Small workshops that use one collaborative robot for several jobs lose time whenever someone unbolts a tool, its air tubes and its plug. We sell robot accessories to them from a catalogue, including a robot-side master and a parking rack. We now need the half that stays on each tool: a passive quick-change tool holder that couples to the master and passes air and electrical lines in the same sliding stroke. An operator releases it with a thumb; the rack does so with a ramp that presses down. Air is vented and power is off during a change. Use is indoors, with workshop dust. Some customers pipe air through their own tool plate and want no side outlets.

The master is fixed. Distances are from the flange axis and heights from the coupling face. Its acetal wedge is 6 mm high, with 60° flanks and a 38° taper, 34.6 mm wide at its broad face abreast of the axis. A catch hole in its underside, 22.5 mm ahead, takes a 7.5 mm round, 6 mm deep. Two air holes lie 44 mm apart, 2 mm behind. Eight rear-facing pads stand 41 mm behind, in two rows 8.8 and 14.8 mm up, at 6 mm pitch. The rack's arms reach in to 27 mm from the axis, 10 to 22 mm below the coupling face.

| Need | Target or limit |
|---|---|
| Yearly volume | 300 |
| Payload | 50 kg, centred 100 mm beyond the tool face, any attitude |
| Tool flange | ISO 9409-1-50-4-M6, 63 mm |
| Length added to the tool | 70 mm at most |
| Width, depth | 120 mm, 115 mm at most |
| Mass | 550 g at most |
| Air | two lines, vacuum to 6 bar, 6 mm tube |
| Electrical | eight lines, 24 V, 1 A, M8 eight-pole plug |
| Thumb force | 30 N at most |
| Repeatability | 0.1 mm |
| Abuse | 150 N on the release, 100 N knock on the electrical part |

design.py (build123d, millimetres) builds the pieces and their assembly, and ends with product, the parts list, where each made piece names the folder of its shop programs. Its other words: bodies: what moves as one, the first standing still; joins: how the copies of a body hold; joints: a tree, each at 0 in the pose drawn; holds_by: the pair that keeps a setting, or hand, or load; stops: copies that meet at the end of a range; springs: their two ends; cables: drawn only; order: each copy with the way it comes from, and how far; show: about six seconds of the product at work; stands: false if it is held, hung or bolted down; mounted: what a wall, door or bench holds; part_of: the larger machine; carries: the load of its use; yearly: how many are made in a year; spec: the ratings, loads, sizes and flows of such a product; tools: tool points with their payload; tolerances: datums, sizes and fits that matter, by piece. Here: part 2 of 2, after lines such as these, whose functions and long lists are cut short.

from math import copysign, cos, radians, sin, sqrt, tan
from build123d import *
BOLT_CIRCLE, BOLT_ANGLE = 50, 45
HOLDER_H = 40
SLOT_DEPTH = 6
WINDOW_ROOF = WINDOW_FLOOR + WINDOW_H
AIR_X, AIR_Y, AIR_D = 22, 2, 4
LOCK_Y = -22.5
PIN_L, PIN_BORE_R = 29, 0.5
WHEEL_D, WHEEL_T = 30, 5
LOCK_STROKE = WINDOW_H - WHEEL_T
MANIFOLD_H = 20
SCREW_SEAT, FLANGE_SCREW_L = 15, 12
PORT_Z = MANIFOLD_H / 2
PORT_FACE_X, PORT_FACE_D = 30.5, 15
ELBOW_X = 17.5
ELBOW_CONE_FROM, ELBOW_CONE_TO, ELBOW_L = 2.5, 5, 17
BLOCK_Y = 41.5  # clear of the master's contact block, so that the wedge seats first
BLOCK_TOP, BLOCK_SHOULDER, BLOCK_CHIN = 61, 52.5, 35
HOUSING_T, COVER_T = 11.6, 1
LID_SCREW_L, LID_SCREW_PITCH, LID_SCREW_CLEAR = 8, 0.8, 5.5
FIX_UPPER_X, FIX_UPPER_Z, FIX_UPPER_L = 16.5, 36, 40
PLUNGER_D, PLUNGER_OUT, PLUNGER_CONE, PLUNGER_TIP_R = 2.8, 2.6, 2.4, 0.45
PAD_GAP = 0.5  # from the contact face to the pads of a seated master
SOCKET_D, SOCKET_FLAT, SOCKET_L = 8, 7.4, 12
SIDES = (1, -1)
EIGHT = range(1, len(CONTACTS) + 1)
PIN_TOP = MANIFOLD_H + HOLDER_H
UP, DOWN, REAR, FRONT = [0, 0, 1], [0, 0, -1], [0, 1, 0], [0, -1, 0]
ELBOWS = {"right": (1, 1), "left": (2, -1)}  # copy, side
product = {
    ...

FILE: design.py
    "order": [
        {"put": ["Holder body-1"]},
        {"put": ["Lower bush-1"], "from": UP, "travel": HOLDER_H},  # through the upper seat, onto its shoulder
        {"put": ["Lock wheel-1"], "from": FRONT, "travel": WHEEL_D},
        {"put": ["Lock spring-1"], "from": UP, "travel": HOLDER_H},  # through the wheel's bore
        # The wheel lies on the window's floor; the pin's foot centres it and enters the lower bush before the press begins
        {"put": ["Lock pin-1"], "from": UP, "travel": PIN_L + 3},
        {"put": ["Guide bush-1"], "from": UP, "travel": 15},  # over the pin, down to its flange; the wheel is held down while it cures
        {"put": ["Air seal-1", "Air seal-2"], "from": UP, "travel": 12},
        {"group": "head", "steps": [
            {"put": ["Contact housing-1"]},
            {"put": ["Cover insert-1"], "from": REAR, "travel": 12},
            # The finished loom of contacts, leads and connector is laid into the open housing; nothing hangs on the cover
            *[{"put": [f"Contact barrel-{n}", f"Contact plunger-{n}"], "from": REAR, "travel": HOUSING_T + 4} for n in EIGHT],
            {"put": ["Connector shell-1", "Connector insert-1", *(f"Connector pin-{n}" for n in EIGHT)], "from": REAR, "travel": 10},
            {"put": ["Cover-1"], "from": REAR, "travel": SOCKET_L + 3},
            {"put": ["Cover screw-1"], "from": REAR, "travel": LID_SCREW_L + 4},
            {"put": ["Connector nut-1"], "from": REAR, "travel": 15},
        ]},
        {"put": ["Upper sleeve-1", "Upper sleeve-2", "Lower sleeve-1", "Lower sleeve-2"], "from": REAR, "travel": 15},
        {"put": ["Saddle-1"], "from": REAR, "travel": 35},
        {"put": ["@head"], "from": REAR, "travel": 15},
        {"put": ["Upper block screw-1", "Upper block screw-2", "Lower block screw-1", "Lower block screw-2"], "from": REAR, "travel": FIX_UPPER_L + 5},
        {"group": "ring", "steps": [
            {"put": ["Manifold-1"]},
            {"put": ["Dowel-1"], "from": UP, "travel": 12},
            {"put": ["O-ring-1", "O-ring-2"], "from": UP, "travel": 8},
        ]},
        {"put": ["@ring"], "from": DOWN, "travel": 15},
        {"put": ["Flange screw-1", "Flange screw-2"], "from": DOWN, "travel": SCREW_SEAT + FLANGE_SCREW_L + 4},
        *[{"put": [f"{part}-{n}" for part in ("Elbow stud", "Elbow body", "Elbow sleeve", "Release ring")], "from": [side, 0, 0], "travel": 12}
          for n, side in ELBOWS.values()],
    ],
    "show": [
        {"move": {"right swivel": 90, "left swivel": 90}, "seconds": 1},
        {"move": {"lock.slide": LOCK_STROKE}, "seconds": 0.8},
        {"move": {f"contact {n}": PLUNGER_OUT - PAD_GAP for n in EIGHT}, "seconds": 0.7},
        {"move": {"lock.slide": 0}, "seconds": 0.4},
        {"move": {"right swivel": 0, "left swivel": 0}, "seconds": 1},
        {"move": {"lock.slide": LOCK_STROKE, "lock.turn": 90}, "seconds": 0.8},
        {"move": {f"contact {n}": 0 for n in EIGHT}, "seconds": 0.7},
        {"move": {"lock.slide": 0}, "seconds": 0.6},
    ],
    "tools": [{"on": "Manifold-1", "at": [0, 0, 0], "payload_kg": 50}],
    "carries": [{"on": ["Manifold-1"], "newtons": 490}],
    "stands": False,
    "mounted": ["Holder body-1"],  # not bolted: it hangs by its dovetail on the master's wedge, or by its grooves in the pocket
    "part_of": "robot tool changer",
    "spec": {
        "grams": 430,  # holder 265, contact block 55, manifold 110; elbows and screws add about 40
        "volts": 24,
        "watts": 24,  # passed on to the tool
        "mates": [["Manifold-1", f"PCD {BOLT_CIRCLE}"], ["Manifold-1", "G1/8"], ["Holder body-1", f"PCD {BOLT_CIRCLE}"], ["Holder body-1", "G1/8"]],
        "flows": [{"of": "air", "bar": 6, "in": [side * AIR_X, AIR_Y, PIN_TOP], "out": [side * (PORT_FACE_X + ELBOW_X), ELBOW_L, PORT_Z], "bore": 3.5}
                  for side in SIDES],
        "loads": [
            {"on": "Lock pin-1", "newtons": 1400, "way": FRONT, "at": [0, LOCK_Y, PIN_TOP - SLOT_DEPTH / 2]},  # the payload drives the wedge out
            {"on": "Manifold-1", "newtons": 490, "way": [1, 0, 0], "at": [0, 0, -100]},  # the payload, with the wrist level
            {"in": "Manifold-1", "bar": 6},
            {"on": "Contact housing-1", "newtons": 100, "way": REAR, "at": [0, BLOCK_Y, MANIFOLD_H + BLOCK_TOP]},  # a knock
            {"on": "Lock wheel-1", "newtons": 150, "way": DOWN, "at": [0, LOCK_Y - (WHEEL_D - WHEEL_T) / 2, MANIFOLD_H + WINDOW_ROOF]},  # a thumb
        ],
    },
}
